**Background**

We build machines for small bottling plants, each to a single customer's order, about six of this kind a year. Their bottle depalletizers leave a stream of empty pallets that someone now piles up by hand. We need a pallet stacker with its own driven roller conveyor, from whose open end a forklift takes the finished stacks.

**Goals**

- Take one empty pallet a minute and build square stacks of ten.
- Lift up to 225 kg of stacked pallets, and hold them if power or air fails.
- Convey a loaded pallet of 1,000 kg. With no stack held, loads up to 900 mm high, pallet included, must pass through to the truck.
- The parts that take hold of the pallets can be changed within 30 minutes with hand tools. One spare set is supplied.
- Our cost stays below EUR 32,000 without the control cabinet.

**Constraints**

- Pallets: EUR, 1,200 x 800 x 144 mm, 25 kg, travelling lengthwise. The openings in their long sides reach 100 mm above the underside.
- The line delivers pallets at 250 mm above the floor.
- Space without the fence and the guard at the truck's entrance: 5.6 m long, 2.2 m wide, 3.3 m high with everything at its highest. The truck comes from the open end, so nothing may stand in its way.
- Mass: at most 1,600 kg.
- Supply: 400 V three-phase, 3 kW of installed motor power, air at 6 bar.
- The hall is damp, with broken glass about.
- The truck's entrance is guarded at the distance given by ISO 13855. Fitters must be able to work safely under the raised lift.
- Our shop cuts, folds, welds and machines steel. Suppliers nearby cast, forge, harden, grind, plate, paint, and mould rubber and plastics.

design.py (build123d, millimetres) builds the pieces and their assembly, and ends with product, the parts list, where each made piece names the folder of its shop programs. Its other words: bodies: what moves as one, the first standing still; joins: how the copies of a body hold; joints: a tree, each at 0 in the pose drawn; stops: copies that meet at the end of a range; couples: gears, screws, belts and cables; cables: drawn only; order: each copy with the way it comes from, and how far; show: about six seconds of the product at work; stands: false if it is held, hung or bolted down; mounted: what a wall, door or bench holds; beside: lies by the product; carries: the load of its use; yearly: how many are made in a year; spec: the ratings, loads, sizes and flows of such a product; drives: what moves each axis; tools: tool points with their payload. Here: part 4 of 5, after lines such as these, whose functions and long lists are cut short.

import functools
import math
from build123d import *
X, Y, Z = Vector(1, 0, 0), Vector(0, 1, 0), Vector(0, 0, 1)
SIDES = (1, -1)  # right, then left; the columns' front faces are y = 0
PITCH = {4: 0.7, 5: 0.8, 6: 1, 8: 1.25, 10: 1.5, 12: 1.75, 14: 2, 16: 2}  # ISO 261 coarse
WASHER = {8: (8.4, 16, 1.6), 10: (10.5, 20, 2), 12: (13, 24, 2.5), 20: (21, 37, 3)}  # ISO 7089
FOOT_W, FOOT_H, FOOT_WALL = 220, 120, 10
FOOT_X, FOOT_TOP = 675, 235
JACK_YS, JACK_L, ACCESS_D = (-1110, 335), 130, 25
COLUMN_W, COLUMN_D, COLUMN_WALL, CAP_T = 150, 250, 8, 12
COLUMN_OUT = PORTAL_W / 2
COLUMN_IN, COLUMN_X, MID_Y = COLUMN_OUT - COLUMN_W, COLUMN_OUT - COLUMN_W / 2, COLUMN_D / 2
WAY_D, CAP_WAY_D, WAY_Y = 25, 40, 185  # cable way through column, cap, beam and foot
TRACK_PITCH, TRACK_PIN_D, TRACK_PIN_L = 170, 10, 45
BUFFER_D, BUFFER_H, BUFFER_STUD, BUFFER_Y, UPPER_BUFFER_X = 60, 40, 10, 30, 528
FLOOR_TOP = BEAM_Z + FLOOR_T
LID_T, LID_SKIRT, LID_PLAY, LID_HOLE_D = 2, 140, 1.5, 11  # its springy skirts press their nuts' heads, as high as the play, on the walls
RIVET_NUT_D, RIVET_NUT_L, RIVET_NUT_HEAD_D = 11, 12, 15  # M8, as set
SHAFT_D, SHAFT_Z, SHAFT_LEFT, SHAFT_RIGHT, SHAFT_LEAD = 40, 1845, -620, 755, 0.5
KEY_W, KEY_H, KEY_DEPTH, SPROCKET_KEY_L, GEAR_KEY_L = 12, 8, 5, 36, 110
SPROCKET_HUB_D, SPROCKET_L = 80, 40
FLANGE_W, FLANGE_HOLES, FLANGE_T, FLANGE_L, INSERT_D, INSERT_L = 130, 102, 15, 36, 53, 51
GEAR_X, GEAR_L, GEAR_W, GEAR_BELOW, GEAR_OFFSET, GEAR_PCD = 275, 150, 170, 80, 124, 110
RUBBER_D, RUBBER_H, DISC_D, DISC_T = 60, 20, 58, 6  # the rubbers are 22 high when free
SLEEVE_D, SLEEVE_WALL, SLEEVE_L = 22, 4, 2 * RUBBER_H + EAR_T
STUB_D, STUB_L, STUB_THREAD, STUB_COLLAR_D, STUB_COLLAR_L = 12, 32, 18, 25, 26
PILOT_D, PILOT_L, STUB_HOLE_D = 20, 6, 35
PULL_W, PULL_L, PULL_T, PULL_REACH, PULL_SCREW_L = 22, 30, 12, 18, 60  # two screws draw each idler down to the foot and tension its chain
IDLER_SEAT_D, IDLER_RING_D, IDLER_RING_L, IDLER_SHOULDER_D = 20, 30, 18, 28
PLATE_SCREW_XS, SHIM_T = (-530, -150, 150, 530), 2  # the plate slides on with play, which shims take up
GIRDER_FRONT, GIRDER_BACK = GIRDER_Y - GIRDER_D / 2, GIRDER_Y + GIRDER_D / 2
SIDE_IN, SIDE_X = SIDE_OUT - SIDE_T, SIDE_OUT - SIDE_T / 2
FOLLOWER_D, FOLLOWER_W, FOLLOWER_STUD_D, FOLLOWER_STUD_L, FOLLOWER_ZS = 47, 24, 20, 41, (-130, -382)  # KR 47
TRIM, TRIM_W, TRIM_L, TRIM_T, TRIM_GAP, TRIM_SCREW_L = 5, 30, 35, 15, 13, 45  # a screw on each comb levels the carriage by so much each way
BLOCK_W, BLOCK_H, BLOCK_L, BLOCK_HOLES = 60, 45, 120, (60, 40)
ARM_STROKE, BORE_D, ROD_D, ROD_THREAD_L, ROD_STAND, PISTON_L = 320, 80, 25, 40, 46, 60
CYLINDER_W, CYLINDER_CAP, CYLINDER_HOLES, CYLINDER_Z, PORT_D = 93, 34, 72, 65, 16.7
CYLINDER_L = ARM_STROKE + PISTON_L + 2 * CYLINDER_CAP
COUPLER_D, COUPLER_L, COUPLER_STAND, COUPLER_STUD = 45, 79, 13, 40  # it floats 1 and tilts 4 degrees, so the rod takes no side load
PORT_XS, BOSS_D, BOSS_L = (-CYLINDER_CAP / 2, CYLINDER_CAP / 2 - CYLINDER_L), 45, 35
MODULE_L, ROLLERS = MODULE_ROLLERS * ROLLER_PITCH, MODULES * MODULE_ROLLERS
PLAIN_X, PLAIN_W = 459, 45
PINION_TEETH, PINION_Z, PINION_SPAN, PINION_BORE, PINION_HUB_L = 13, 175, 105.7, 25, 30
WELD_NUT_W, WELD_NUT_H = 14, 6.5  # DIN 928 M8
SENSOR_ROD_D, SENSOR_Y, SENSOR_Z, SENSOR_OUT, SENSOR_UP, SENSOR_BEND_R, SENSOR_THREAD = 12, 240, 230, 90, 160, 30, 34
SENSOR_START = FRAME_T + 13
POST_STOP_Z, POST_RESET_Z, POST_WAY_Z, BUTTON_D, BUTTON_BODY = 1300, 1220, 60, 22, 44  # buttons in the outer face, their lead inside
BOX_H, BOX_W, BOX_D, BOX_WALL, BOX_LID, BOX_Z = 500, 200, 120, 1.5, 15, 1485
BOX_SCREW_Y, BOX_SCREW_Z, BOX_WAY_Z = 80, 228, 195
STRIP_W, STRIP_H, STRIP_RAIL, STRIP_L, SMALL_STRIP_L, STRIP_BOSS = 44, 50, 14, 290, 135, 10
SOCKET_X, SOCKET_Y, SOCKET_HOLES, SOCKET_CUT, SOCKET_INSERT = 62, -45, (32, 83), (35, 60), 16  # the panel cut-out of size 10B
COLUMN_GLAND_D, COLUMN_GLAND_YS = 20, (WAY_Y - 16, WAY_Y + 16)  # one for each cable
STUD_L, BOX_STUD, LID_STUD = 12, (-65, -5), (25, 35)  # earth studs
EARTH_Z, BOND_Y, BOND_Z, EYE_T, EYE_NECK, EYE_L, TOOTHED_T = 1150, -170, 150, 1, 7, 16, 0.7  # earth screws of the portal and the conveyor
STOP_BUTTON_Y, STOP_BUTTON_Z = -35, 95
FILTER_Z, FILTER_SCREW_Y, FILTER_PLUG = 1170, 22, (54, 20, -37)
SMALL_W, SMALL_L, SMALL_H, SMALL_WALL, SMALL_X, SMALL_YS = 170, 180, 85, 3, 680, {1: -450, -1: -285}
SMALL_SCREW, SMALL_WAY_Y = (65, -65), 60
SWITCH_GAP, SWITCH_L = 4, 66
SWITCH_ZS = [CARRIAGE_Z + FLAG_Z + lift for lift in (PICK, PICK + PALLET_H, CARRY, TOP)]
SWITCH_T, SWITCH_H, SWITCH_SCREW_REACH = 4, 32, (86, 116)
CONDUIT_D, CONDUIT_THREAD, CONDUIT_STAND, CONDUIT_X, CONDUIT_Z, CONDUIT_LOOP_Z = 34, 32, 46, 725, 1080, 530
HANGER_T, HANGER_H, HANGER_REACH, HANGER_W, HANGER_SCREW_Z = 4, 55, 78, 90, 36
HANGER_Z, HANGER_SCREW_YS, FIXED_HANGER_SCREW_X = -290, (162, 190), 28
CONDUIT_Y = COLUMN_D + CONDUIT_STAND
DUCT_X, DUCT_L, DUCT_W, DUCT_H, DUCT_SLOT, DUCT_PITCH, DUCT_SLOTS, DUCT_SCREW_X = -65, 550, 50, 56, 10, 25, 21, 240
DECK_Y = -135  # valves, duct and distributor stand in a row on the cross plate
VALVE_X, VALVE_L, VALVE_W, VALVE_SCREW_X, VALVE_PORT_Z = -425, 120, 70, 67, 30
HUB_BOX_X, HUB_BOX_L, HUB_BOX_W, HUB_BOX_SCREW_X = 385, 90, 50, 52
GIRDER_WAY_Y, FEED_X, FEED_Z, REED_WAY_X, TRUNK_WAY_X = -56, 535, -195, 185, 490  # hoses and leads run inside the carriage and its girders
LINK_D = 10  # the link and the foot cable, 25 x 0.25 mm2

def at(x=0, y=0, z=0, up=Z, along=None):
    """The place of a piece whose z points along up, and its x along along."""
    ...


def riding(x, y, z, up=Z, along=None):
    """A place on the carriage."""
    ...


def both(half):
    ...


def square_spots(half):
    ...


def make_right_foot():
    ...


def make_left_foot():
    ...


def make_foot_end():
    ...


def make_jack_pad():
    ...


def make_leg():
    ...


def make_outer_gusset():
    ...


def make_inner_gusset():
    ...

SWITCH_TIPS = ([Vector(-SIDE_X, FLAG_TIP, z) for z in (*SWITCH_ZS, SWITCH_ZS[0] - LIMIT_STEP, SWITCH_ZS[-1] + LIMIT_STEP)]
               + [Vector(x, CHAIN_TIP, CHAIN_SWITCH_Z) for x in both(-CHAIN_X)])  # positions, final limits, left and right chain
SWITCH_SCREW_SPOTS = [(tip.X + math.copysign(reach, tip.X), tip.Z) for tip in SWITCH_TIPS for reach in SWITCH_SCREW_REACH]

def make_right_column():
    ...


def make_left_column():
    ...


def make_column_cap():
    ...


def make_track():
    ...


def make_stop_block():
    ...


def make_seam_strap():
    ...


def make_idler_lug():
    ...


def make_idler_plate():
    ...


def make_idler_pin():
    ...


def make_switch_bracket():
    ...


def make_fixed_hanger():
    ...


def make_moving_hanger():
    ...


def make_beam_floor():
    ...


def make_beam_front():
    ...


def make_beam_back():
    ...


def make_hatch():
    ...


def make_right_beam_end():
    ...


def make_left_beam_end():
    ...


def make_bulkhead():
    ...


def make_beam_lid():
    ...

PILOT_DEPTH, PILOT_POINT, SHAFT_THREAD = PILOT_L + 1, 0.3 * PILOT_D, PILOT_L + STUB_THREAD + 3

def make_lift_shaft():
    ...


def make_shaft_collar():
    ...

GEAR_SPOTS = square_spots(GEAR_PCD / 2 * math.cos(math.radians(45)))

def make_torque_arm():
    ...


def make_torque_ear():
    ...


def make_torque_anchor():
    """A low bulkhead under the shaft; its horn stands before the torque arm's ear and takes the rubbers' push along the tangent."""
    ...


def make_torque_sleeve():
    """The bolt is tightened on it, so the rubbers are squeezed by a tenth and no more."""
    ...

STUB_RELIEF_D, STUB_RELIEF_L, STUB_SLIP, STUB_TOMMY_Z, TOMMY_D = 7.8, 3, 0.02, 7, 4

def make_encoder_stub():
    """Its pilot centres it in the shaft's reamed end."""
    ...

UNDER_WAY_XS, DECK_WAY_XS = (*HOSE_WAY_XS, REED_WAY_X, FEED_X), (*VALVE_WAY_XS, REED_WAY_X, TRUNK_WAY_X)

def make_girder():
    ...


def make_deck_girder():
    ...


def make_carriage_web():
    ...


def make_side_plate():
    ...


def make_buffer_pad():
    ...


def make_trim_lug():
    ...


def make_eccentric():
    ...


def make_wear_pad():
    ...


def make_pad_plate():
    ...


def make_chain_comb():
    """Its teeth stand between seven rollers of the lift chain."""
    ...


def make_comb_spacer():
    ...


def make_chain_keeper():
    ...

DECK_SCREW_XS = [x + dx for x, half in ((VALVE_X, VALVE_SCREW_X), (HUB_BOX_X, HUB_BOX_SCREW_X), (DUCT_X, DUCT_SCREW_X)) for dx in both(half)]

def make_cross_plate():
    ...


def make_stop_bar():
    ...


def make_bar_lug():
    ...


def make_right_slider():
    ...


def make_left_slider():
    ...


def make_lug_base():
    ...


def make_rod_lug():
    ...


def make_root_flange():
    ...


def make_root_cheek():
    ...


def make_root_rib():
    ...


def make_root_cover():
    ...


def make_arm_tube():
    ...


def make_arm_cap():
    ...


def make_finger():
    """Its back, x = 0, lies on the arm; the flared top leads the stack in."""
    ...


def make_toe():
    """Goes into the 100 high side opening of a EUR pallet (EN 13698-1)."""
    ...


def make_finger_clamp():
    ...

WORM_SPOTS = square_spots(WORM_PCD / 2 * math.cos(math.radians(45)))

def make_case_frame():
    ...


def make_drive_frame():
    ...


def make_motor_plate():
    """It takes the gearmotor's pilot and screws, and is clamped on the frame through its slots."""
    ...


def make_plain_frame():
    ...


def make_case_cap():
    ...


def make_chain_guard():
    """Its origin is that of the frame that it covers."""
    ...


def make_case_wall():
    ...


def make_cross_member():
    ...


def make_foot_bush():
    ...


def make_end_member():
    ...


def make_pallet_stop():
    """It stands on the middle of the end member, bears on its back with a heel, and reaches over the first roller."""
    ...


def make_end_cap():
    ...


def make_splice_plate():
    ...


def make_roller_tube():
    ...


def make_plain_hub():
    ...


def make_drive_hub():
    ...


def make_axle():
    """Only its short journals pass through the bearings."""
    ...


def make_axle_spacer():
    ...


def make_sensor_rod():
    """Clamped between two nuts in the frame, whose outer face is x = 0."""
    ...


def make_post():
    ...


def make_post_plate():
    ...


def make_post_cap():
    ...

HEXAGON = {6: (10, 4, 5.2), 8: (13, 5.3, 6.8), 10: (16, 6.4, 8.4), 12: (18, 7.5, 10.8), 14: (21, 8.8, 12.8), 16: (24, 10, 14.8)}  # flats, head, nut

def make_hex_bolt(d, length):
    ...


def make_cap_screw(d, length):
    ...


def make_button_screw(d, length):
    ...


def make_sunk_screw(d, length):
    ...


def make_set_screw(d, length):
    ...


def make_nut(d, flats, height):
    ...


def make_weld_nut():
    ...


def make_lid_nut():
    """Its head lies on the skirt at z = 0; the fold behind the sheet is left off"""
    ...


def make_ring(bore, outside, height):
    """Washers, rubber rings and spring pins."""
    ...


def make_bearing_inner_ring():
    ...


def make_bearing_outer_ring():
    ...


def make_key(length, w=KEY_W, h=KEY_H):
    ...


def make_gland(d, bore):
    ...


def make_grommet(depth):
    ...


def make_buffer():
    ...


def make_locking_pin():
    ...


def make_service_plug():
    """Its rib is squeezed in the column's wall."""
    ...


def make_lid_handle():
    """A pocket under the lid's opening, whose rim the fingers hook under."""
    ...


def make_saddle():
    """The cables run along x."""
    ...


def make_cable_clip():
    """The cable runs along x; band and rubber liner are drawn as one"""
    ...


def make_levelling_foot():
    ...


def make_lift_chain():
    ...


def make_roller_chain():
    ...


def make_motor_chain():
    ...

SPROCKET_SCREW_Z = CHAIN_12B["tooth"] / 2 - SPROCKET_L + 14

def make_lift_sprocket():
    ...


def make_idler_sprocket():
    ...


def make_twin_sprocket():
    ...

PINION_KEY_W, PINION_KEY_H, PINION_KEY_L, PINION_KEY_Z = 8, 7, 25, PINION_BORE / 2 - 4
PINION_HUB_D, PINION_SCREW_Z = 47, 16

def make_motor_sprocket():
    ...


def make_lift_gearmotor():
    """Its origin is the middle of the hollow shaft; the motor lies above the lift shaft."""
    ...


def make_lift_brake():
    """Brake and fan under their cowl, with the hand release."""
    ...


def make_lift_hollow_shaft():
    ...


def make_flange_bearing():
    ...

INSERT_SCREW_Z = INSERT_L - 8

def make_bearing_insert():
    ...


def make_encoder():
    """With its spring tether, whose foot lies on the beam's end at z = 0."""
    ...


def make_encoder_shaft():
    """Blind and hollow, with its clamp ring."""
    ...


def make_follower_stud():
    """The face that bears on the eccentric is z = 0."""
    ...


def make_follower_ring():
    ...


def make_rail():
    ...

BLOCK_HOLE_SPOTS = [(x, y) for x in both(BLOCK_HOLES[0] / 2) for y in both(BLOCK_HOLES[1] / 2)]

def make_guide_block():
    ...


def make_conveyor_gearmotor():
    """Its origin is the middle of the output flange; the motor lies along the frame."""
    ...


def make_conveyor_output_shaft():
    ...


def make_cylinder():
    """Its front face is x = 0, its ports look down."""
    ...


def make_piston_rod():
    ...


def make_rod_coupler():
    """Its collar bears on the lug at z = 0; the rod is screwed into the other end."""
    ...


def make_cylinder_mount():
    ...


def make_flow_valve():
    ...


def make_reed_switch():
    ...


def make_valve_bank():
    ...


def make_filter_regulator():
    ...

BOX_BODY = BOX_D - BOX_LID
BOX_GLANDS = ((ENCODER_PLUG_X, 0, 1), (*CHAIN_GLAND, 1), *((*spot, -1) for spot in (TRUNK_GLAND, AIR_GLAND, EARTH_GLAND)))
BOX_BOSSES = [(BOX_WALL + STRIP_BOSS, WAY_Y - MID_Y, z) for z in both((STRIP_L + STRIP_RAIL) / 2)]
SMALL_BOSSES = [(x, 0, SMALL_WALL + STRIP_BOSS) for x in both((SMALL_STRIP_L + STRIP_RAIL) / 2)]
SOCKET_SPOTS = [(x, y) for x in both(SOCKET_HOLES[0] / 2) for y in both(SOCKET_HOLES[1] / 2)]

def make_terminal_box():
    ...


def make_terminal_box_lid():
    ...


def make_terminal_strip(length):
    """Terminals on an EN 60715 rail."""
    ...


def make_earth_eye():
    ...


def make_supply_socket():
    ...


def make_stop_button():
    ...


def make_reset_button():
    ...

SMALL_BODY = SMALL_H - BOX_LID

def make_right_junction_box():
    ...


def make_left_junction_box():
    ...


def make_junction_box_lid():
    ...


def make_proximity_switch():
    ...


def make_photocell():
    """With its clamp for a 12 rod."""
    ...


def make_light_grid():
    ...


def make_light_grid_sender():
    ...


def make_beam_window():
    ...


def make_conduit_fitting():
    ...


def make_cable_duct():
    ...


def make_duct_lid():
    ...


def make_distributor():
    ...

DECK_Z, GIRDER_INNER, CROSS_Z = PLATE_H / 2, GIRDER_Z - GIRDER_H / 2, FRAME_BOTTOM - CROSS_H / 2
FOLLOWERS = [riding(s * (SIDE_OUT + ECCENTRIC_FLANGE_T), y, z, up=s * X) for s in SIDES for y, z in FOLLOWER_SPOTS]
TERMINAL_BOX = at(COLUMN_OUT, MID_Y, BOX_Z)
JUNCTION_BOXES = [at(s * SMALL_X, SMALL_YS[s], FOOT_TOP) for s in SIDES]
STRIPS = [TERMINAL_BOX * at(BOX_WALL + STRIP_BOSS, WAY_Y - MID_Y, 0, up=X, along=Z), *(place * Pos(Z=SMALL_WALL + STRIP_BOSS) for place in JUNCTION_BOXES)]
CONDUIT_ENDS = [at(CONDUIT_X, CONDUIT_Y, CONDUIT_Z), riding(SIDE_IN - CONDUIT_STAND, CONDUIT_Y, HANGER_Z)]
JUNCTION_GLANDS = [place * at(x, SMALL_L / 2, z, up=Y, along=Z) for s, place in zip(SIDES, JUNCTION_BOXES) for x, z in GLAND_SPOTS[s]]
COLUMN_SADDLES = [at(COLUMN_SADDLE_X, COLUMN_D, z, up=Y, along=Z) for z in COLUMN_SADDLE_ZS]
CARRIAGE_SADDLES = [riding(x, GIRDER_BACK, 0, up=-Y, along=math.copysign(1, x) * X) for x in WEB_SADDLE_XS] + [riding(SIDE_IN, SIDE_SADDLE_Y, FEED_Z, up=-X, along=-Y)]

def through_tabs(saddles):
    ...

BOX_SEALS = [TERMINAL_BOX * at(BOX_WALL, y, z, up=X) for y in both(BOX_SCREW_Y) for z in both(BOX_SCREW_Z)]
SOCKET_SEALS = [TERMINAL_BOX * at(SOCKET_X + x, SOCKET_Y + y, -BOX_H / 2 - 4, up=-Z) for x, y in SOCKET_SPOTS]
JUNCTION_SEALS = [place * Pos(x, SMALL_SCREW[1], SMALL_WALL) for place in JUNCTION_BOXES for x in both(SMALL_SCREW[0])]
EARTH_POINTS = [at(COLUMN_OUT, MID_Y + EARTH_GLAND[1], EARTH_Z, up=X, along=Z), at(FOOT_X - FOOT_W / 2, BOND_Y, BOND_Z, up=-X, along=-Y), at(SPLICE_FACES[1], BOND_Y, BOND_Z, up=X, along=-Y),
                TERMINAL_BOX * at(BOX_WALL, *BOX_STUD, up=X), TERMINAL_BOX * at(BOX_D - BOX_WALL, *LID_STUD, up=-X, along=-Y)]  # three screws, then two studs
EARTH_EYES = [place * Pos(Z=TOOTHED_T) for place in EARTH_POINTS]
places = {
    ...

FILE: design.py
    "Terminal box lid": [TERMINAL_BOX * Pos(X=BOX_BODY)],
    "Terminal strip": STRIPS[:1],
    "Box seal": BOX_SEALS,
    "Box screw": [place * Pos(Z=2) for place in BOX_SEALS],
    "Column gland": [at(COLUMN_OUT + BOX_WALL, y, BOX_Z + z, up=X) for y in COLUMN_GLAND_YS for z in both(BOX_WAY_Z)],
    "Box gland": [TERMINAL_BOX * at(x, y, s * BOX_H / 2, up=s * Z) for x, y, s in BOX_GLANDS],
    "Supply socket": [TERMINAL_BOX * Pos(SOCKET_X, SOCKET_Y, -BOX_H / 2)],
    "Socket seal": SOCKET_SEALS,

    "Socket screw": [place * Pos(Z=1) for place in SOCKET_SEALS],
    "Stop button": [TERMINAL_BOX * at(BOX_D, STOP_BUTTON_Y, STOP_BUTTON_Z, up=X)],
    "Stop button nut": [TERMINAL_BOX * at(BOX_D - BOX_WALL, STOP_BUTTON_Y, STOP_BUTTON_Z, up=-X)],
    "Grommet": [at(COLUMN_X, WAY_Y, FLOOR_TOP), at(SMALL_X, SMALL_YS[1] + SMALL_WAY_Y, FOOT_TOP + SMALL_WALL), at(COLUMN_X, WAY_Y, FOOT_TOP - FOOT_H, up=-Z)],
    "Earth washer": EARTH_POINTS,
    "Earth eye": EARTH_EYES,
    "Earth screw": [place * Pos(Z=EYE_T) for place in EARTH_EYES[:3]],
    "Earth nut": [at(PLAIN_X, BOND_Y, BOND_Z, up=-X), *(place * Pos(Z=EYE_T) for place in EARTH_EYES[3:])],
    "Filter regulator": [at(COLUMN_OUT, WAY_Y, FILTER_Z)],
    "Filter screw": [at(COLUMN_OUT + 4, WAY_Y + y, FILTER_Z + 40, up=X) for y in both(FILTER_SCREW_Y)],
    "Right junction box": JUNCTION_BOXES[:1],
    "Left junction box": JUNCTION_BOXES[1:],
    "Junction strip": STRIPS[1:],
    "Strip screw": [place * Pos(x, 0, 7.5) for place, length in zip(STRIPS, (STRIP_L, SMALL_STRIP_L, SMALL_STRIP_L)) for x in both((length + STRIP_RAIL) / 2)],
    "Junction box lid": [place * Pos(Z=SMALL_BODY) for place in JUNCTION_BOXES],
    "Junction seal": JUNCTION_SEALS,
    "Junction screw": [place * Pos(Z=2) for place in JUNCTION_SEALS],
    "Junction gland": JUNCTION_GLANDS,
    "Gland nut": [place * at(z=-SMALL_WALL, up=-Z) for place in JUNCTION_GLANDS],
    "Switch bracket": [at(tip.X, COLUMN_D + SWITCH_T / 2, tip.Z, up=Y, along=math.copysign(1, tip.X) * X) for tip in SWITCH_TIPS],
    "Switch bracket screw": [at(x, COLUMN_D + SWITCH_T, z, up=Y) for x, z in SWITCH_SCREW_SPOTS],
    "Proximity switch": [at(*tip, up=Y) for tip in SWITCH_TIPS[:len(SWITCH_ZS)]],
    "Final limit switch": [at(*tip, up=Y) for tip in SWITCH_TIPS[len(SWITCH_ZS):-len(SIDES)]],
    "Safety switch": [at(*tip, up=Y) for tip in SWITCH_TIPS[-len(SIDES):]],
    "Switch nut": [at(tip.X, y, tip.Z, up=s * Y) for tip in SWITCH_TIPS for s, y in zip(SIDES, (COLUMN_D + SWITCH_T, COLUMN_D))],
    "Column saddle": COLUMN_SADDLES,
    "Column saddle screw": through_tabs(COLUMN_SADDLES),
    "Fixed hanger": [at(CONDUIT_X, COLUMN_D, CONDUIT_Z)],
    "Fixed hanger screw": [at(CONDUIT_X + x, COLUMN_D + HANGER_T, CONDUIT_Z + HANGER_SCREW_Z, up=Y) for x in both(FIXED_HANGER_SCREW_X)],
    "Moving hanger": [riding(SIDE_IN, CONDUIT_Y, HANGER_Z, along=Y)],
    "Moving hanger screw": [riding(SIDE_IN - HANGER_T, y, HANGER_Z + HANGER_SCREW_Z, up=-X) for y in HANGER_SCREW_YS],
    "Conduit fitting": CONDUIT_ENDS,
    "Conduit nut": [place * Pos(Z=HANGER_T) for place in CONDUIT_ENDS],
    "Valve bank": [riding(VALVE_X, DECK_Y, DECK_Z)],
    "Cable duct": [riding(DUCT_X, DECK_Y, DECK_Z)],
    "Duct lid": [riding(DUCT_X, DECK_Y, DECK_Z + DUCT_H)],
    "Distributor": [riding(HUB_BOX_X, DECK_Y, DECK_Z)],
    "Deck screw": [riding(x, DECK_Y, DECK_Z + 6) for x in DECK_SCREW_XS[:4]],
    "Duct screw": [riding(x, DECK_Y, DECK_Z + 2) for x in DECK_SCREW_XS[4:]],
    "Girder grommet": [riding(FEED_X, GIRDER_BACK, FEED_Z, up=Y), riding(FEED_X, GIRDER_WAY_Y, -GIRDER_INNER), *(riding(x, GIRDER_WAY_Y, GIRDER_INNER, up=-Z) for x in UNDER_WAY_XS)],
    "Deck grommet": [riding(x, GIRDER_WAY_Y, DECK_Z) for x in DECK_WAY_XS],
    "Carriage saddle": CARRIAGE_SADDLES,
    "Carriage saddle screw": through_tabs(CARRIAGE_SADDLES),
}


def copies(name, piece):
    return [place * piece for place in places[name]]


if __name__ == "__main__":
    assembly = Compound(children=[
        *copies("Right foot", make_right_foot()),  # Right foot
        *copies("Left foot", make_left_foot()),  # Left foot
        *copies("Foot end", make_foot_end()),  # Foot end
        *copies("Leg", make_leg()),  # Leg
        *copies("Outer gusset", make_outer_gusset()),  # Outer gusset
        *copies("Inner gusset", make_inner_gusset()),  # Inner gusset
        *copies("Leg washer", make_ring(*WASHER[10])),  # Leg washer
        *copies("Leg bolt", make_hex_bolt(10, 25)),  # Leg bolt
        *copies("Jack pad", make_jack_pad()),  # Jack pad
        *copies("Jack screw", make_cap_screw(16, JACK_L)),  # Jack screw
        *copies("Jack nut", make_nut(16, HEXAGON[16][0], HEXAGON[16][2])),  # Jack nut
        *copies("Right column", make_right_column()),  # Right column
        *copies("Left column", make_left_column()),  # Left column
        *copies("Column cap", make_column_cap()),  # Column cap
        *copies("Track", make_track()),  # Track
        *copies("Track screw", make_sunk_screw(8, 50)),  # Track screw
        *copies("Track pin", make_ring(6, TRACK_PIN_D, TRACK_PIN_L)),  # Track pin
        *copies("Stop block", make_stop_block()),  # Stop block
        *copies("Lower buffer", make_buffer()),  # Lower buffer
        *copies("Upper buffer", make_buffer()),  # Upper buffer
        *copies("Locking pin", make_locking_pin()),  # Locking pin
        *copies("Service plug", make_service_plug()),  # Service plug
        *copies("Idler plate", make_idler_plate()),  # Idler plate
        *copies("Idler pin", make_idler_pin()),  # Idler pin
        *copies("Idler ring", make_ring(IDLER_SEAT_D, IDLER_RING_D, IDLER_RING_L)),  # Idler ring
        *copies("Idler sprocket", make_idler_sprocket()),  # Idler sprocket
        *copies("Idler end washer", make_ring(8.4, 24, 2)),  # Idler end washer
        *copies("Idler end bolt", make_hex_bolt(8, 16)),  # Idler end bolt
        *copies("Idler washer", make_ring(8.4, 24, 2)),  # Idler washer
        *copies("Idler bolt", make_hex_bolt(8, 20)),  # Idler bolt
        *copies("Idler lug", make_idler_lug()),  # Idler lug
        *copies("Tension screw", make_hex_bolt(8, PULL_SCREW_L)),  # Tension screw
        *copies("Beam floor", make_beam_floor()),  # Beam floor
        *copies("Beam front", make_beam_front()),  # Beam front
        *copies("Beam back", make_beam_back()),  # Beam back
        *copies("Right beam end", make_right_beam_end()),  # Right beam end
        *copies("Left beam end", make_left_beam_end()),  # Left beam end
        *copies("Bulkhead", make_bulkhead()),  # Bulkhead
        *copies("Beam washer", make_ring(*WASHER[12])),  # Beam washer
        *copies("Beam bolt", make_hex_bolt(12, 25)),  # Beam bolt
        *copies("Seam strap", make_seam_strap()),  # Seam strap
        *copies("Strap screw", make_hex_bolt(6, 12)),  # Strap screw
        *copies("Beam lid", make_beam_lid()),  # Beam lid
        *copies("Lid handle", make_lid_handle()),  # Lid handle
        *copies("Lid washer", make_ring(*WASHER[8])),  # Lid washer
        *copies("Lid screw", make_hex_bolt(8, 20)),  # Lid screw
        *copies("Lid nut", make_lid_nut()),  # Lid nut
        *copies("Hatch", make_hatch()),  # Hatch
        *copies("Hatch screw", make_button_screw(4, 8)),  # Hatch screw
        *copies("Lift shaft", make_lift_shaft()),  # Lift shaft
        *copies("Sprocket key", make_key(SPROCKET_KEY_L)),  # Sprocket key
        *copies("Gear key", make_key(GEAR_KEY_L)),  # Gear key
        *copies("Lift gearmotor", make_lift_gearmotor()),  # Lift gearmotor
        *copies("Lift brake", make_lift_brake()),  # Lift brake
        *copies("Lift hollow shaft", make_lift_hollow_shaft()),  # Lift hollow shaft
        *copies("Shaft collar", make_shaft_collar()),  # Shaft collar
        *copies("Collar screw", make_set_screw(8, 12)),  # Collar screw
        *copies("Torque arm", make_torque_arm()),  # Torque arm
        *copies("Torque ear", make_torque_ear()),  # Torque ear
        *copies("Torque anchor", make_torque_anchor()),  # Torque anchor
        *copies("Torque arm screw", make_hex_bolt(12, 30)),  # Torque arm screw
        *copies("Torque rubber", make_ring(SLEEVE_D, RUBBER_D, RUBBER_H)),  # Torque rubber
        *copies("Torque sleeve", make_torque_sleeve()),  # Torque sleeve
        *copies("Torque washer", make_ring(14, DISC_D, DISC_T)),  # Torque washer
        *copies("Torque bolt", make_hex_bolt(12, 90)),  # Torque bolt
        *copies("Flange bearing", make_flange_bearing()),  # Flange bearing
        *copies("Bearing insert", make_bearing_insert()),  # Bearing insert
        *copies("Insert screw", make_set_screw(8, 8)),  # Insert screw
        *copies("Bearing bolt", make_hex_bolt(14, 30)),  # Bearing bolt
        *copies("Lift sprocket", make_lift_sprocket()),  # Lift sprocket
        *copies("Sprocket screw", make_set_screw(8, 20)),  # Sprocket screw
        *copies("Lift chain", make_lift_chain()),  # Lift chain
        *copies("Encoder stub", make_encoder_stub()),  # Encoder stub
        *copies("Encoder", make_encoder()),  # Encoder
        *copies("Encoder shaft", make_encoder_shaft()),  # Encoder shaft
        *copies("Encoder screw", make_cap_screw(5, 8)),  # Encoder screw
        *copies("Girder", make_girder()),  # Girder
        *copies("Deck girder", make_deck_girder()),  # Deck girder
        *copies("Carriage web", make_carriage_web()),  # Carriage web
        *copies("Side plate", make_side_plate()),  # Side plate
        *copies("Buffer pad", make_buffer_pad()),  # Buffer pad
        *copies("Trim lug", make_trim_lug()),  # Trim lug
        *copies("Trim lock nut", make_nut(10, HEXAGON[10][0], HEXAGON[10][2])),  # Trim lock nut
        *copies("Trim screw", make_hex_bolt(10, TRIM_SCREW_L)),  # Trim screw
        *copies("Eccentric", make_eccentric()),  # Eccentric
        *copies("Follower stud", make_follower_stud()),  # Follower stud
        *copies("Follower ring", make_follower_ring()),  # Follower ring
        *copies("Follower washer", make_ring(*WASHER[20])),  # Follower washer
        *copies("Follower nut", make_nut(20, 30, 10)),  # Follower nut
        *copies("Wear pad", make_wear_pad()),  # Wear pad
        *copies("Pad plate", make_pad_plate()),  # Pad plate
        *copies("Pad screw", make_cap_screw(6, 20)),  # Pad screw
        *copies("Pad set screw", make_set_screw(10, 25)),  # Pad set screw
        *copies("Pad lock nut", make_nut(10, HEXAGON[10][0], HEXAGON[10][2])),  # Pad lock nut
        *copies("Chain comb", make_chain_comb()),  # Chain comb
        *copies("Comb spacer", make_comb_spacer()),  # Comb spacer
        *copies("Comb washer", make_ring(*WASHER[10])),  # Comb washer
        *copies("Comb bolt", make_hex_bolt(10, 45)),  # Comb bolt
        *copies("Chain keeper", make_chain_keeper()),  # Chain keeper
        *copies("Keeper screw", make_cap_screw(8, 30)),  # Keeper screw
        *copies("Rail", make_rail()),  # Rail
        *copies("Rail screw", make_cap_screw(8, 25)),  # Rail screw
        *copies("Guide block", make_guide_block()),  # Guide block
        *copies("Block screw", make_cap_screw(8, 30)),  # Block screw
        *copies("Cylinder", make_cylinder()),  # Cylinder
        *copies("Piston rod", make_piston_rod()),  # Piston rod
        *copies("Reed switch", make_reed_switch()),  # Reed switch
        *copies("Flow valve", make_flow_valve()),  # Flow valve
        *copies("Cylinder mount", make_cylinder_mount()),  # Cylinder mount
        *copies("Cylinder screw", make_cap_screw(10, 20)),  # Cylinder screw
        *copies("Mount screw", make_cap_screw(10, 16)),  # Mount screw
        *copies("Rod lock nut", make_nut(20, 30, 10)),  # Rod lock nut
        *copies("Rod coupler", make_rod_coupler()),  # Rod coupler
        *copies("Lug base", make_lug_base()),  # Lug base
        *copies("Rod lug", make_rod_lug()),  # Rod lug
        *copies("Rod washer", make_ring(*WASHER[20])),  # Rod washer
        *copies("Rod nut", make_nut(20, 30, 18)),  # Rod nut
        *copies("Rod lug screw", make_cap_screw(8, 30)),  # Rod lug screw
        *copies("Right slider", make_right_slider()),  # Right slider
        *copies("Left slider", make_left_slider()),  # Left slider
        *copies("Cross plate", make_cross_plate()),  # Cross plate
        *copies("Plate shim", make_ring(8.4, 24, SHIM_T)),  # Plate shim
        *copies("Plate screw", make_button_screw(8, 16)),  # Plate screw
        *copies("Stop bar", make_stop_bar()),  # Stop bar
        *copies("Bar lug", make_bar_lug()),  # Bar lug
        *copies("Lug screw", make_hex_bolt(8, 20)),  # Lug screw
        *copies("Lug nut", make_nut(8, HEXAGON[8][0], HEXAGON[8][2])),  # Lug nut
        *copies("Root flange", make_root_flange()),  # Root flange
        *copies("Root cheek", make_root_cheek()),  # Root cheek
        *copies("Root rib", make_root_rib()),  # Root rib
        *copies("Root cover", make_root_cover()),  # Root cover
        *copies("Arm tube", make_arm_tube()),  # Arm tube
        *copies("Arm cap", make_arm_cap()),  # Arm cap
        *copies("Root washer", make_ring(*WASHER[12])),  # Root washer
        *copies("Root bolt", make_hex_bolt(12, 35)),  # Root bolt
        *copies("Finger", make_finger()),  # Finger
        *copies("Toe", make_toe()),  # Toe
        *copies("Finger clamp", make_finger_clamp()),  # Finger clamp
        *copies("Clamp screw", make_hex_bolt(8, 16)),  # Clamp screw
        *copies("Case frame", make_case_frame()),  # Case frame
        *copies("Drive frame", make_drive_frame()),  # Drive frame
        *copies("Plain frame", make_plain_frame()),  # Plain frame
        *copies("Case cap", make_case_cap()),  # Case cap
        *copies("Cross member", make_cross_member()),  # Cross member
        *copies("End member", make_end_member()),  # End member
        *copies("End cap", make_end_cap()),  # End cap
        *copies("Pallet stop", make_pallet_stop()),  # Pallet stop
        *copies("Pallet stop screw", make_cap_screw(8, 20)),  # Pallet stop screw
        *copies("Foot bush", make_foot_bush()),  # Foot bush
        *copies("Levelling foot", make_levelling_foot()),  # Levelling foot
        *copies("Lower levelling nut", make_nut(16, HEXAGON[16][0], HEXAGON[16][2])),  # Lower levelling nut
        *copies("Upper levelling nut", make_nut(16, HEXAGON[16][0], HEXAGON[16][2])),  # Upper levelling nut
        *copies("Splice plate", make_splice_plate()),  # Splice plate
        *copies("Splice bolt", make_button_screw(8, 20)),  # Splice bolt
        *copies("Splice nut", make_nut(8, HEXAGON[8][0], HEXAGON[8][2])),  # Splice nut
        *copies("Roller tube", make_roller_tube()),  # Roller tube
        *copies("Plain hub", make_plain_hub()),  # Plain hub
        *copies("Drive hub", make_drive_hub()),  # Drive hub
        *copies("Twin sprocket", make_twin_sprocket()),  # Twin sprocket
        *copies("Bearing outer ring", make_bearing_outer_ring()),  # Bearing outer ring
        *copies("Bearing inner ring", make_bearing_inner_ring()),  # Bearing inner ring
        *copies("Axle", make_axle()),  # Axle
        *copies("Axle spacer", make_axle_spacer()),  # Axle spacer
        *copies("Axle bolt", make_hex_bolt(10, 25)),  # Axle bolt
        *copies("Roller chain", make_roller_chain()),  # Roller chain
        *copies("Motor chain", make_motor_chain()),  # Motor chain
        *copies("Motor plate", make_motor_plate()),  # Motor plate
        *copies("Motor plate nut", make_weld_nut()),  # Motor plate nut
        *copies("Motor plate washer", make_ring(*WASHER[8])),  # Motor plate washer
        *copies("Motor plate bolt", make_hex_bolt(8, 20)),  # Motor plate bolt
        *copies("Conveyor gearmotor", make_conveyor_gearmotor()),  # Conveyor gearmotor
        *copies("Conveyor output shaft", make_conveyor_output_shaft()),  # Conveyor output shaft
        *copies("Gearmotor screw", make_button_screw(8, 20)),  # Gearmotor screw
        *copies("Motor key", make_key(PINION_KEY_L, PINION_KEY_W, PINION_KEY_H)),  # Motor key
        *copies("Motor sprocket", make_motor_sprocket()),  # Motor sprocket
        *copies("Motor sprocket screw", make_set_screw(6, 10)),  # Motor sprocket screw
        *copies("Chain guard", make_chain_guard()),  # Chain guard
        *copies("Guard screw", make_button_screw(4, 6)),  # Guard screw
        *copies("Case wall", make_case_wall()),  # Case wall
        *copies("Wall screw", make_button_screw(4, 6)),  # Wall screw
        *copies("Frame saddle", make_saddle()),  # Frame saddle
        *copies("Cable clip", make_cable_clip()),  # Cable clip
        *copies("Frame saddle screw", make_cap_screw(5, 6)),  # Frame saddle screw
        *copies("Sensor rod", make_sensor_rod()),  # Sensor rod
        *copies("Sensor rod nut", make_nut(12, HEXAGON[12][0], HEXAGON[12][2])),  # Sensor rod nut
        *copies("Sensor lock nut", make_nut(12, HEXAGON[12][0], HEXAGON[12][2])),  # Sensor lock nut
        *copies("Photocell", make_photocell()),  # Photocell
        *copies("Post", make_post()),  # Post
        *copies("Post plate", make_post_plate()),  # Post plate
        *copies("Post cap", make_post_cap()),  # Post cap
        *copies("Light grid", make_light_grid()),  # Light grid
        *copies("Light grid sender", make_light_grid_sender()),  # Light grid sender
        *copies("Beam window", make_beam_window()),  # Beam window
        *copies("Grid screw", make_cap_screw(5, 8)),  # Grid screw
        *copies("Post stop button", make_stop_button()),  # Post stop button
        *copies("Reset button", make_reset_button()),  # Reset button
        *copies("Post grommet", make_grommet(8)),  # Post grommet
        *copies("Terminal box", make_terminal_box()),  # Terminal box
        *copies("Terminal box lid", make_terminal_box_lid()),  # Terminal box lid
        *copies("Terminal strip", make_terminal_strip(STRIP_L)),  # Terminal strip
        *copies("Box seal", make_ring(8.4, 16, 2)),  # Box seal
        *copies("Box screw", make_cap_screw(8, 12)),  # Box screw
        *copies("Column gland", make_gland(COLUMN_GLAND_D, 11)),  # Column gland
        *copies("Box gland", make_gland(16, 10)),  # Box gland
        *copies("Supply socket", make_supply_socket()),  # Supply socket
        *copies("Socket seal", make_ring(4.5, 7, 1)),  # Socket seal
        *copies("Socket screw", make_cap_screw(4, 10)),  # Socket screw
        *copies("Stop button", make_stop_button()),  # Stop button
        *copies("Stop button nut", make_nut(22, 27, 6)),  # Stop button nut
        *copies("Grommet", make_grommet(8)),  # Grommet
        *copies("Earth washer", make_ring(6.4, 11, TOOTHED_T)),  # Earth washer
        *copies("Earth eye", make_earth_eye()),  # Earth eye
        *copies("Earth screw", make_cap_screw(6, 12)),  # Earth screw
        *copies("Earth nut", make_nut(6, HEXAGON[6][0], HEXAGON[6][2])),  # Earth nut
        *copies("Filter regulator", make_filter_regulator()),  # Filter regulator
        *copies("Filter screw", make_cap_screw(6, 12)),  # Filter screw
        *copies("Right junction box", make_right_junction_box()),  # Right junction box
        *copies("Left junction box", make_left_junction_box()),  # Left junction box
        *copies("Junction strip", make_terminal_strip(SMALL_STRIP_L)),  # Junction strip
        *copies("Strip screw", make_cap_screw(5, 16)),  # Strip screw
        *copies("Junction box lid", make_junction_box_lid()),  # Junction box lid
        *copies("Junction seal", make_ring(6.4, 14, 2)),  # Junction seal
        *copies("Junction screw", make_cap_screw(6, 16)),  # Junction screw
        *copies("Junction gland", make_gland(16, LINK_D)),  # Junction gland
        *copies("Gland nut", make_nut(16, 20, 5)),  # Gland nut
        *copies("Switch bracket", make_switch_bracket()),  # Switch bracket
        *copies("Switch bracket screw", make_cap_screw(6, 12)),  # Switch bracket screw
        *copies("Proximity switch", make_proximity_switch()),  # Proximity switch
        *copies("Final limit switch", make_proximity_switch()),  # Final limit switch
        *copies("Safety switch", make_proximity_switch()),  # Safety switch
        *copies("Switch nut", make_nut(18, 24, 4)),  # Switch nut
        *copies("Column saddle", make_saddle()),  # Column saddle
        *copies("Column saddle screw", make_cap_screw(5, 8)),  # Column saddle screw
        *copies("Fixed hanger", make_fixed_hanger()),  # Fixed hanger
        *copies("Fixed hanger screw", make_cap_screw(8, 12)),  # Fixed hanger screw
        *copies("Moving hanger", make_moving_hanger()),  # Moving hanger
        *copies("Moving hanger screw", make_cap_screw(8, 16)),  # Moving hanger screw
        *copies("Conduit fitting", make_conduit_fitting()),  # Conduit fitting
        *copies("Conduit nut", make_nut(CONDUIT_THREAD, 41, 7)),  # Conduit nut
        *copies("Valve bank", make_valve_bank()),  # Valve bank
        *copies("Cable duct", make_cable_duct()),  # Cable duct
        *copies("Duct lid", make_duct_lid()),  # Duct lid
        *copies("Distributor", make_distributor()),  # Distributor
        *copies("Deck screw", make_cap_screw(4, 10)),  # Deck screw
        *copies("Duct screw", make_cap_screw(4, 6)),  # Duct screw
        *copies("Girder grommet", make_grommet(8)),  # Girder grommet
        *copies("Deck grommet", make_grommet(8)),  # Deck grommet
        *copies("Carriage saddle", make_saddle()),  # Carriage saddle
        *copies("Carriage saddle screw", make_cap_screw(5, 8)),  # Carriage saddle screw
    ])

# Pieces

S235, S500MC, C45, DX51D, POM = "mild steel S235", "steel S500MC", "steel C45", "galvanised steel DX51D", "acetal (POM)"
BLUE, ORANGE, YELLOW, ZINC, BLACKENED, OILED = "#292a66 paint", "#de680e paint", "#d6d40e paint", "zinc steel", "blackened steel", "steel"
MOTOR_GREY, BOX_GREY, CREAM, BLACK = "#4a5a63 paint", "#b9bfc2 paint", "#e6e8d8 plastic", "black plastic"


def made(material, finish, *names):
    return {name: {"folder": name.lower().replace(" ", "_"), "material": material, "finish": finish} for name in names}


def bought(name, material, finish, grams, *threads):
    return {"bought": name, "material": material, "finish": finish, "grams": grams, **({"threads": list(threads)} if threads else {})}


def thread(d, start, way, length, male=False, pitch=None):
    return {"male": male, "d": d, "pitch": pitch or PITCH[d], "from": list(start), "to": list(Vector(start) + way * length)}


STANDARD = {
    "Leg washer": "ISO7089 M10", "Leg bolt": "ISO4017 M10x25", "Jack nut": "ISO4032 M16", "Track screw": "ISO10642 M8x50", "Tension screw": "ISO4017 M8x60", "Idler end bolt": "ISO4017 M8x16",
    "Idler bolt": "ISO4017 M8x20", "Beam washer": "ISO7089 M12", "Beam bolt": "ISO4017 M12x25", "Lid screw": "ISO4017 M8x20", "Hatch screw": "ISO7380 M4x8", "Collar screw": "ISO4026 M8x12",
    "Torque arm screw": "ISO4017 M12x30", "Torque bolt": "ISO4017 M12x90", "Insert screw": "ISO4026 M8x8", "Bearing bolt": "ISO4017 M14x30", "Sprocket screw": "ISO4026 M8x20",
    "Encoder screw": "ISO4762 M5x8", "Follower washer": "ISO7089 M20", "Follower nut": "ISO4035 M20x1.5", "Pad screw": "ISO4762 M6x20", "Pad set screw": "ISO4026 M10x25",
    "Pad lock nut": "ISO4032 M10", "Comb bolt": "ISO4017 M10x45", "Keeper screw": "ISO4762 M8x30", "Rail screw": "ISO4762 M8x25", "Block screw": "ISO4762 M8x30",
    "Cylinder screw": "ISO4762 M10x20", "Mount screw": "ISO4762 M10x16", "Rod nut": "ISO4032 M20x1.5", "Rod lug screw": "ISO4762 M8x30", "Plate screw": "ISO7380 M8x16",
    "Lug screw": "ISO4017 M8x20", "Lug nut": "ISO4032 M8", "Root washer": "ISO7089 M12", "Root bolt": "ISO4017 M12x35", "Clamp screw": "ISO4017 M8x16", "Lower levelling nut": "ISO4032 M16",
    "Upper levelling nut": "ISO4032 M16", "Splice bolt": "ISO7380 M8x20", "Splice nut": "ISO4032 M8", "Axle bolt": "ISO4017 M10x25", "Gearmotor screw": "ISO7380 M8x20",
    "Motor sprocket screw": "ISO4026 M6x10", "Guard screw": "ISO7380 M4x6", "Sensor rod nut": "ISO4032 M12", "Sensor lock nut": "ISO4032 M12", "Grid screw": "ISO4762 M5x8",
    "Earth screw": "ISO4762 M6x12", "Earth nut": "ISO4032 M6", "Box screw": "ISO4762 M8x12", "Socket screw": "ISO4762 M4x10", "Filter screw": "ISO4762 M6x12",
    "Junction screw": "ISO4762 M6x16", "Switch bracket screw": "ISO4762 M6x12", "Fixed hanger screw": "ISO4762 M8x12", "Moving hanger screw": "ISO4762 M8x16", "Strip screw": "ISO4762 M5x16",
    "Deck screw": "ISO4762 M4x10", "Duct screw": "ISO4762 M4x6", "Strap screw": "ISO4017 M6x12", "Lid washer": "ISO7089 M8", "Trim screw": "ISO4017 M10x45", "Trim lock nut": "ISO4032 M10",
    "Comb washer": "ISO7089 M10", "Rod lock nut": "ISO4035 M20x1.5", "Rod washer": "ISO7089 M20", "Pallet stop screw": "ISO4762 M8x20", "Wall screw": "ISO7380 M4x6",
    "Frame saddle screw": "ISO4762 M5x6", "Column saddle screw": "ISO4762 M5x8", "Carriage saddle screw": "ISO4762 M5x8", "Motor plate washer": "ISO7089 M8", "Motor plate bolt": "ISO4017 M8x20",
}
# Screws that clamp one diameter or less are bought pre-coated: with an adhesive, or with a polyamide patch where they are undone in service or pass through plastic.
COATED = {
    **dict.fromkeys(("Idler end bolt", "Strap screw", "Torque arm screw", "Cylinder screw", "Mount screw", "Plate screw", "Pallet stop screw", "Axle bolt", "Gearmotor screw", "Box screw",
                     "Fixed hanger screw", "Moving hanger screw"), " with thread lock DIN 267-27"),
    **dict.fromkeys(("Lid screw", "Hatch screw", "Encoder screw", "Clamp screw", "Guard screw", "Wall screw", "Grid screw", "Filter screw", "Junction screw", "Switch bracket screw", "Duct screw",
                     "Frame saddle screw", "Column saddle screw", "Carriage saddle screw"), " with locking patch DIN 267-28"),
}
LIFT_MOTOR = "parallel-shaft brake gear motor 400 V 2.2 kW, 45:1, 600 N m, 28 N m spring brake, 40 hollow shaft, thermal protector, IP55"
CONVEYOR_MOTOR = "worm gear motor size 63, 400 V 0.75 kW, 20:1, 84 N m, thermal protector, IP55"
AIR_CYLINDER = "pneumatic cylinder ISO 15552 80 x 320, cushioned, with two reed switches 24 V"
FOLLOWER = "sealed cam follower KR 47 PP"
FLANGE_BEARING = "sealed flange bearing unit UCF 208"
IDLER = "idler sprocket 12B-1, 25 teeth, with sealed ball bearing of 20 bore"
ENCODER = "absolute multiturn encoder 58, 24 V, with blind hollow shaft 12, clamp ring and long spring tether"
GRID = "three-beam safety light grid, type 4, 24 V, one of a sender and receiver pair"
MAIN_BOX = "steel terminal box 500 x 200 x 120 IP66 with sealed lid and earth studs"
SMALL_BOX = "polycarbonate junction box 180 x 170 x 85 IP66 with sealed lid and brass inserts"
DUCT = "slotted cable duct 50 x 56 with lid"
PIPE_PITCH = 25.4 / 19  # of G3/8

pieces = {
    **made(S235, BLUE, "Right foot", "Left foot", "Foot end", "Jack pad", "Leg", "Outer gusset", "Inner gusset", "Right column", "Left column", "Column cap", "Beam floor", "Beam front",
           "Beam back", "Right beam end", "Left beam end", "Bulkhead", "Beam lid", "Hatch", "Foot bush", "Case frame", "Drive frame", "Plain frame", "Case cap", "Cross member", "End member",
           "End cap", "Splice plate", "Fixed hanger", "Idler plate", "Idler pin", "Idler lug", "Stop block", "Seam strap", "Torque anchor", "Pallet stop", "Case wall"),
    **made(S235, ORANGE, "Girder", "Carriage web", "Side plate", "Cross plate", "Right slider", "Left slider", "Rod lug", "Root flange", "Root cheek", "Root rib", "Root cover", "Arm tube",
           "Arm cap", "Moving hanger", "Deck girder", "Buffer pad", "Trim lug", "Lug base"),
    **made(S235, YELLOW, "Post", "Post plate", "Post cap"),
    **made(S235, ZINC, "Switch bracket", "Torque arm", "Torque ear", "Torque sleeve", "Pad plate", "Comb spacer", "Stop bar", "Bar lug", "Toe", "Roller tube",
           "Plain hub", "Drive hub", "Axle", "Axle spacer", "Motor plate"),
    **made(S500MC, ZINC, "Finger", "Finger clamp"),  # a cylinder's whole force on one tip gives 372 MPa
    **made(C45, OILED, "Track"),
    **made(C45, ZINC, "Chain comb", "Chain keeper", "Eccentric", "Lift shaft", "Shaft collar", "Encoder stub", "Sensor rod"),
    **made(DX51D, ZINC, "Chain guard"),
    **made(POM, "white plastic", "Wear pad"),
    **{name: {"bought": size + COATED.get(name, "")} for name, size in STANDARD.items()},
    "Bearing outer ring": {"bought": "BEARING 6204"},
    "Bearing inner ring": {"bought": "BEARING 6204"},
    **{name: bought("rubber buffer 60 x 40 on a steel plate with M10 stud", "rubber", "black rubber", 190, thread(10, (0, 0, 0), -Z, BUFFER_STUD, True)) for name in ("Lower buffer", "Upper buffer")},
    "Torque rubber": bought("torque arm rubber ring 60 x 22 x 22, 60 Shore A", "rubber", "black rubber", 62),
    "Locking pin": bought("forged hitch pin 22 x 220 with handle and linch pin", "steel", ZINC, 850),
    "Service plug": bought("ribbed blanking plug for a 50 hole", "TPE", "#292a66 plastic", 7),
    "Lid handle": bought("weld-in recessed handle 110 x 75", S235, BLUE, 200),
    **{name: bought("one-screw cable saddle 22 x 11", "steel", ZINC, 9) for name in ("Frame saddle", "Column saddle", "Carriage saddle")},
    "Cable clip": bought("rubber-lined cable clip DIN 3016 for 10, band 12", "steel", ZINC, 7),
    "Jack screw": bought("fully threaded socket cap screw DIN 912 M16 x 130", "steel", ZINC, 220, thread(16, (0, 0, 0), -Z, JACK_L, True)),
    "Idler ring": bought(IDLER, "steel", "steel", 55),
    "Idler sprocket": bought(IDLER, "steel", BLACKENED, 1450),
    **{name: bought("large washer DIN 9021 8.4", "steel", ZINC, 6) for name in ("Idler washer", "Idler end washer", "Plate shim")},
    "Track pin": bought("spring pin ISO 8752 10 x 45", "spring steel", BLACKENED, 17),
    "Lid nut": bought("knurled rivet nut M8 with flat head", "steel", ZINC, 5, thread(8, (0, 0, LID_PLAY), -Z, LID_PLAY + RIVET_NUT_L)),
    "Motor plate nut": bought("square weld nut DIN 928 M8", S235, BLUE, 7, thread(8, (0, 0, 0), Z, WELD_NUT_H)),
    "Box seal": bought("bonded sealing washer for M8, steel with a rubber lip", "steel", ZINC, 2),
    "Junction seal": bought("bonded sealing washer for M6, steel with a rubber lip", "steel", ZINC, 2),
    "Socket seal": bought("bonded sealing washer for M4, steel with a rubber lip", "steel", ZINC, 0.2),
    "Earth eye": bought("crimp ring terminal M6 for 6 mm2", "copper", "nickel", 2),
    "Earth washer": bought("toothed lock washer DIN 6798 A 6.4", "spring steel", ZINC, 0.4),
    "Torque washer": bought("plate washer DIN 1052 14 x 58 x 6", "steel", ZINC, 117),
    "Sprocket key": bought("parallel key DIN 6885 A 12 x 8 x 36", "steel", "steel", 25),
    "Gear key": bought("parallel key DIN 6885 A 12 x 8 x 110", "steel", "steel", 80),
    "Motor key": bought("parallel key DIN 6885 A 8 x 7 x 25", "steel", "steel", 10),
    "Lift gearmotor": bought(LIFT_MOTOR, "cast iron", MOTOR_GREY, 46000, *(thread(12, (GEAR_L / 2, y, z), -X, 24) for y, z in GEAR_SPOTS)),
    "Lift brake": bought(LIFT_MOTOR, "steel", MOTOR_GREY, 6500),
    "Lift hollow shaft": bought(LIFT_MOTOR, "steel", "steel", 1400),
    "Flange bearing": bought(FLANGE_BEARING, "cast iron", "#2f6b4f paint", 1500),
    "Bearing insert": bought(FLANGE_BEARING, "steel", "steel", 380, thread(8, (0, INSERT_D / 2, INSERT_SCREW_Z), -Y, (INSERT_D - SHAFT_D) / 2)),
    "Lift sprocket": bought("sprocket 12B-1, 25 teeth, hardened, 40 H7 keyed bore", "steel", BLACKENED, 2200, thread(8, (-SPROCKET_HUB_D / 2, 0, SPROCKET_SCREW_Z), X, (SPROCKET_HUB_D - SHAFT_D) / 2)),
    "Lift chain": bought("roller chain 12B-1, nickel-plated, 184 links, 29 kN", "steel", "nickel", 4050),
    "Encoder": bought(ENCODER, "aluminium", "#30363a paint", 380),
    "Encoder shaft": bought(ENCODER, "stainless steel", "steel", 65),
    "Follower stud": bought(FOLLOWER, "steel", "steel", 210, thread(20, (0, 0, -FOLLOWER_STUD_L), Z, 21, True, 1.5)),
    "Follower ring": bought(FOLLOWER, "steel", "steel", 170),
    "Rail": bought("profile guide rail size 30, 1150 long, hardened and ground", "steel", "steel", 5150),
    "Guide block": bought("linear ball guide block size 30, long, with wipers", "steel", "steel", 1160, *(thread(8, (x, y, BLOCK_H), -Z, 12) for x, y in BLOCK_HOLE_SPOTS)),
    "Cylinder": bought(AIR_CYLINDER, "aluminium", "aluminium", 3600, *(thread(10, (x, y, z), way, 18) for x, way in ((0, -X), (-CYLINDER_L, X)) for y, z in square_spots(CYLINDER_HOLES / 2)),
                       *(thread(PORT_D, (x, 0, -CYLINDER_W / 2), Z, 11, pitch=PIPE_PITCH) for x in PORT_XS)),
    "Piston rod": bought(AIR_CYLINDER, "steel", "chrome", 2050, thread(20, (ARM_STROKE + ROD_STAND, 0, 0), X, ROD_THREAD_L, True, 1.5)),

    "Rod coupler": bought("self-aligning rod coupler M20 x 1.5", "steel", ZINC, 700, thread(20, (0, 0, -COUPLER_L), Z, ROD_THREAD_L, pitch=1.5), thread(20, (0, 0, 0), Z, COUPLER_STUD, True, 1.5)),
    "Reed switch": bought(AIR_CYLINDER, "PA6", BLACK, 10),
    "Flow valve": bought("one-way flow control valve with lock nut, G3/8, for 8 hose", "brass", "nickel", 95, thread(PORT_D, (0, 0, 0), Z, 9, True, PIPE_PITCH)),
    "Cylinder mount": bought("foot mounting ISO 15552 MS1 for 80 bore", "steel", ZINC, 400),
    "Valve bank": bought("valve bank with two spring-centred 5/3 closed-centre solenoid valves 24 V 1 W, five-pin M12 plug", "aluminium", "aluminium", 700),
    "Filter regulator": bought("air filter regulator G1/4, 6 bar, with gauge, 24 V soft-start and exhaust valve and pressure switch", "aluminium", "#30363a paint", 900),
    "Levelling foot": bought("levelling foot 80 with M16 x 110 stem and a floor fixing lug", "steel", ZINC, 580, thread(16, (0, 0, 20), Z, 110, True)),
    "Twin sprocket": bought("weld-on sprocket for two 10B-1 chains, 20 teeth, 60 bore", S235, ZINC, 900),
    "Roller chain": bought("roller chain 10B-1, 50 links", "steel", BLACKENED, 740),
    "Motor chain": bought("roller chain 10B-1, 30 links", "steel", BLACKENED, 440),
    "Motor sprocket": bought("sprocket 10B-1, 13 teeth, hardened, 25 H7 keyed bore", "steel", BLACKENED, 380, thread(6, (-PINION_HUB_D / 2, 0, PINION_SCREW_Z), X, (PINION_HUB_D - PINION_BORE) / 2)),
    "Conveyor gearmotor": bought(CONVEYOR_MOTOR, "aluminium", MOTOR_GREY, 17500, *(thread(8, (0, y, z), -X, 16) for y, z in WORM_SPOTS)),
    "Conveyor output shaft": bought(CONVEYOR_MOTOR, "steel", "steel", 580),
    "Photocell": bought("diffuse photocell 24 V with clamp for a 12 rod", "PA6", "#9fb0a0 plastic", 90),
    **{name: bought(GRID, "aluminium", "#b5b04a paint", 1500) for name in ("Light grid", "Light grid sender")},
    "Beam window": bought(GRID, "PC", BLACK, 10),
    "Terminal box": bought(MAIN_BOX, "steel", BOX_GREY, 3000, *(thread(16, (x, y, s * BOX_H / 2), -s * Z, 4, pitch=1.5) for x, y, s in BOX_GLANDS),
                           *(thread(4, (SOCKET_X + x, SOCKET_Y + y, -BOX_H / 2), Z, 4) for x, y in SOCKET_SPOTS), *(thread(5, spot, -X, STRIP_BOSS) for spot in BOX_BOSSES),
                           thread(6, (BOX_WALL, *BOX_STUD), X, STUD_L, True)),
    "Terminal box lid": bought(MAIN_BOX, "steel", BOX_GREY, 1400, thread(6, (BOX_LID - BOX_WALL, *LID_STUD), -X, STUD_L, True)),
    "Terminal strip": bought("terminal block 400 V 24 A, 56 double-deck ways with earth terminals, on a 35 rail", "PA6", "grey plastic", 600),
    "Box gland": bought("cable gland M16 x 1.5", "PA6", "grey plastic", 8, thread(16, (0, 0, 0), -Z, 8, True, 1.5)),
    "Column gland": bought("cable gland M20 x 1.5 for 6 to 12", "PA6", "grey plastic", 12, thread(COLUMN_GLAND_D, (0, 0, 0), -Z, 8, True, 1.5)),
    "Junction gland": bought("cable gland M16 x 1.5 for 4.5 to 10", "PA6", "grey plastic", 8, thread(16, (0, 0, 0), -Z, 8, True, 1.5)),
    "Gland nut": bought("lock nut M16 x 1.5", "PA6", "grey plastic", 1, thread(16, (0, 0, 0), Z, 5, pitch=1.5)),
    "Supply socket": bought("keyed heavy-duty socket size 10B with flange gasket, IP65, modular: 6 contacts of 400 V 16 A, 84 signal pins and earth", "aluminium", "grey paint", 220),
    "Stop button": bought("emergency stop button 22, two opening contacts, 24 V", "PA6", "#b01818 plastic", 70, thread(22, (0, 0, 0), -Z, 12, True, 1.5)),
    "Post stop button": bought("screw-in emergency stop button M22 x 1.5 with plug, two opening contacts, 24 V", "PA6", "#b01818 plastic", 70, thread(BUTTON_D, (0, 0, 0), -Z, 12, True, 1.5)),
    "Reset button": bought("screw-in push button M22 x 1.5 with plug, one closing contact, 24 V", "PA6", "#1f4fa8 plastic", 40, thread(BUTTON_D, (0, 0, 0), -Z, 12, True, 1.5)),
    "Stop button nut": bought("lock nut M22 x 1.5", "PA6", BLACK, 4, thread(22, (0, 0, 0), Z, 6, pitch=1.5)),
    **{name: bought("rubber grommet for a 25 hole", "rubber", "black rubber", 3) for name in ("Grommet", "Post grommet", "Girder grommet", "Deck grommet")},
    **{name: bought(SMALL_BOX, "PC", CREAM, 280, *(thread(5, spot, -Z, STRIP_BOSS) for spot in SMALL_BOSSES)) for name in ("Right junction box", "Left junction box")},
    "Junction box lid": bought(SMALL_BOX, "PC", CREAM, 140),
    "Junction strip": bought("terminal block 24 V 10 A, 25 three-deck sensor ways, on a 35 rail", "PA6", "grey plastic", 250),
    "Proximity switch": bought("inductive proximity switch M18 x 1, 24 V, 8 range, with M12 plug", "brass", "nickel", 70, thread(18, (0, 0, 0), Z, SWITCH_L - 10, True, 1)),
    **{name: bought(f"inductive safety switch M18 x 1, 24 V, two monitored outputs, {sense}, with M12 plug", "brass", "nickel", 70, thread(18, (0, 0, 0), Z, SWITCH_L - 10, True, 1))
       for name, sense in (("Final limit switch", "off with metal within 5 and on beyond 10"), ("Safety switch", "on with metal within 8"))},
    "Switch nut": bought("lock nut M18 x 1", "brass", "nickel", 8, thread(18, (0, 0, 0), Z, 4, pitch=1)),
    "Conduit fitting": bought("conduit fitting M32 x 1.5 with strain relief", "PA6", BLACK, 35, thread(CONDUIT_THREAD, (0, 0, 0), Z, 14, True, 1.5)),
    "Conduit nut": bought("lock nut M32 x 1.5", "PA6", BLACK, 6, thread(CONDUIT_THREAD, (0, 0, 0), Z, 7, pitch=1.5)),
    "Cable duct": bought(DUCT, "PVC", BLACK, 190),
    "Duct lid": bought(DUCT, "PVC", BLACK, 90),
    "Distributor": bought("distributor 24 V with four keyed M8 sensor plugs, a five-pin M12 plug for four coils and a twelve-pin trunk plug", "PA6", "#c8ccd0 plastic", 180),
}
pieces["Encoder stub"]["threads"] = [thread(10, (0, 0, -PILOT_L - STUB_RELIEF_L), -Z, STUB_THREAD - STUB_RELIEF_L, True)]
pieces["Lift shaft"]["threads"] = [thread(10, (SHAFT_RIGHT - PILOT_DEPTH - PILOT_POINT / 2, 0, 0), -X, SHAFT_THREAD - PILOT_DEPTH - PILOT_POINT / 2)]
pieces["Sensor rod"]["threads"] = [thread(SENSOR_ROD_D, (SENSOR_START, 0, 0), -X, SENSOR_THREAD, True)]


def share(k, parts, *names):
    """The copies in the k-th of so many equal parts of each list."""
    return [f"{name}-{n + 1}" for name in names for n in range(k * len(places[name]) // parts, (k + 1) * len(places[name]) // parts)]


def every(*names):
    return share(0, 1, *names)


def one(k, *names):
    return [f"{name}-{k + 1}" for name in names]


SIDE_NAMES = ("Right", "Left")
FINGER_SET = ("Finger", "Toe", "Finger clamp", "Clamp screw")
ARM_SET = ("Guide block", "Block screw", "Piston rod", "Rod lock nut", "Rod coupler", "Lug base", "Rod lug", "Rod washer", "Rod nut", "Rod lug screw", "Root flange", "Root cheek", "Root rib", "Root cover",
           "Arm tube", "Arm cap", "Root washer", "Root bolt")

bodies = {
    "frame": every("Right foot"),
    "carriage": every("Girder", "Carriage web", "Side plate", "Eccentric", "Follower stud", "Follower washer", "Follower nut", "Wear pad", "Pad plate", "Pad screw", "Pad set screw", "Pad lock nut",
                      "Deck girder", "Buffer pad", "Trim lug", "Trim lock nut", "Trim screw", "Chain comb", "Comb spacer", "Comb washer", "Comb bolt", "Chain keeper", "Keeper screw", "Rail", "Rail screw",
                      "Plate shim", "Girder grommet", "Deck grommet", "Carriage saddle", "Carriage saddle screw",
                      "Cylinder", "Reed switch", "Flow valve", "Cylinder mount", "Cylinder screw", "Mount screw", "Cross plate", "Plate screw", "Stop bar", "Bar lug", "Lug screw", "Lug nut",
                      "Moving hanger", "Moving hanger screw", "Valve bank", "Cable duct", "Duct lid", "Distributor", "Deck screw", "Duct screw") + one(1, "Conduit fitting", "Conduit nut"),
    **{f"{side.lower()} arm": every(f"{side} slider") + share(k, 2, *ARM_SET) + share(k, 4, *FINGER_SET) for k, side in enumerate(SIDE_NAMES)},
    "lift shaft": every("Lift shaft", "Sprocket key", "Gear key", "Lift hollow shaft", "Shaft collar", "Collar screw", "Bearing insert", "Insert screw", "Lift sprocket", "Sprocket screw", "Encoder stub", "Encoder shaft"),
    **{f"idler {k + 1}": one(k, "Idler sprocket") for k in range(2)},
    **{f"follower {k + 1}": one(k, "Follower ring") for k in range(len(FOLLOWERS))},
    "conveyor shaft": every("Conveyor output shaft", "Motor key", "Motor sprocket", "Motor sprocket screw"),
    **{f"roller {k + 1}": one(k, "Roller tube", "Plain hub", "Drive hub", "Twin sprocket", "Bearing outer ring") + one(ROLLERS + k, "Bearing outer ring") for k in range(ROLLERS)},
}


def joined(how, these, those):
    return [[a, b, how] for a in these for b in those]


def paired(how, these, those):
    return [[a, b, how] for a, b in zip(these, those, strict=True)]


CASES = every("Case frame", "Drive frame")
GUSSETS = [gusset for k in range(2) for gusset in share(k, 2, "Outer gusset", "Inner gusset")]
BEAM_PLATES = every("Right beam end", "Left beam end", "Bulkhead", "Torque anchor")
SWITCHES = every("Proximity switch", "Final limit switch", "Safety switch")

# Set screws, the encoder stub, and the uncoated screws and nuts on the carriage, the arms and the drives go in with medium thread-locker.
joins = [  # MAG welds; a conveyor module is welded with two axles bolted in as gauges
    *(join for k, side in enumerate(SIDE_NAMES) for join in (
        *joined("weld", every(f"{side} foot"), share(k, 2, "Foot end", "Jack pad", "Stop block") + every(f"{side} column")),
        *joined("rests", one(k, "Locking pin"), every(f"{side} foot")),
        *joined("press", share(k, 2, "Service plug"), every(f"{side} column")),
        *joined("weld", every(f"{side} column"), one(k, "Column cap")),
        *joined("press", share(k, 2, "Track pin"), every(f"{side} column") + one(k, "Track")),
        *joined("weld", one(k, "Idler plate"), share(k, 2, "Idler pin", "Idler lug")),
        *joined("weld", one(k, "Side plate"), share(k, 2, "Buffer pad", "Trim lug")),
        *joined("weld", one(k, "Lug base"), one(k, "Rod lug")),
        *joined("weld", one(k, "Stop bar"), share(k, 2, "Bar lug")),
        *joined("weld", one(k, "Root flange"), share(k, 2, "Root cheek", "Root rib")),
        *joined("weld", share(k, 2, "Root cheek"), one(k, "Arm tube", "Root cover")),
        *joined("weld", one(2 * k + 1, "Root cheek"), share(k, 2, "Root rib")),
        *joined("weld", one(k, "Arm tube"), one(k, "Arm cap")),
        *joined("weld", one(k, "Post"), one(k, "Post plate", "Post cap")))),
    *paired("weld", every("Leg"), GUSSETS),
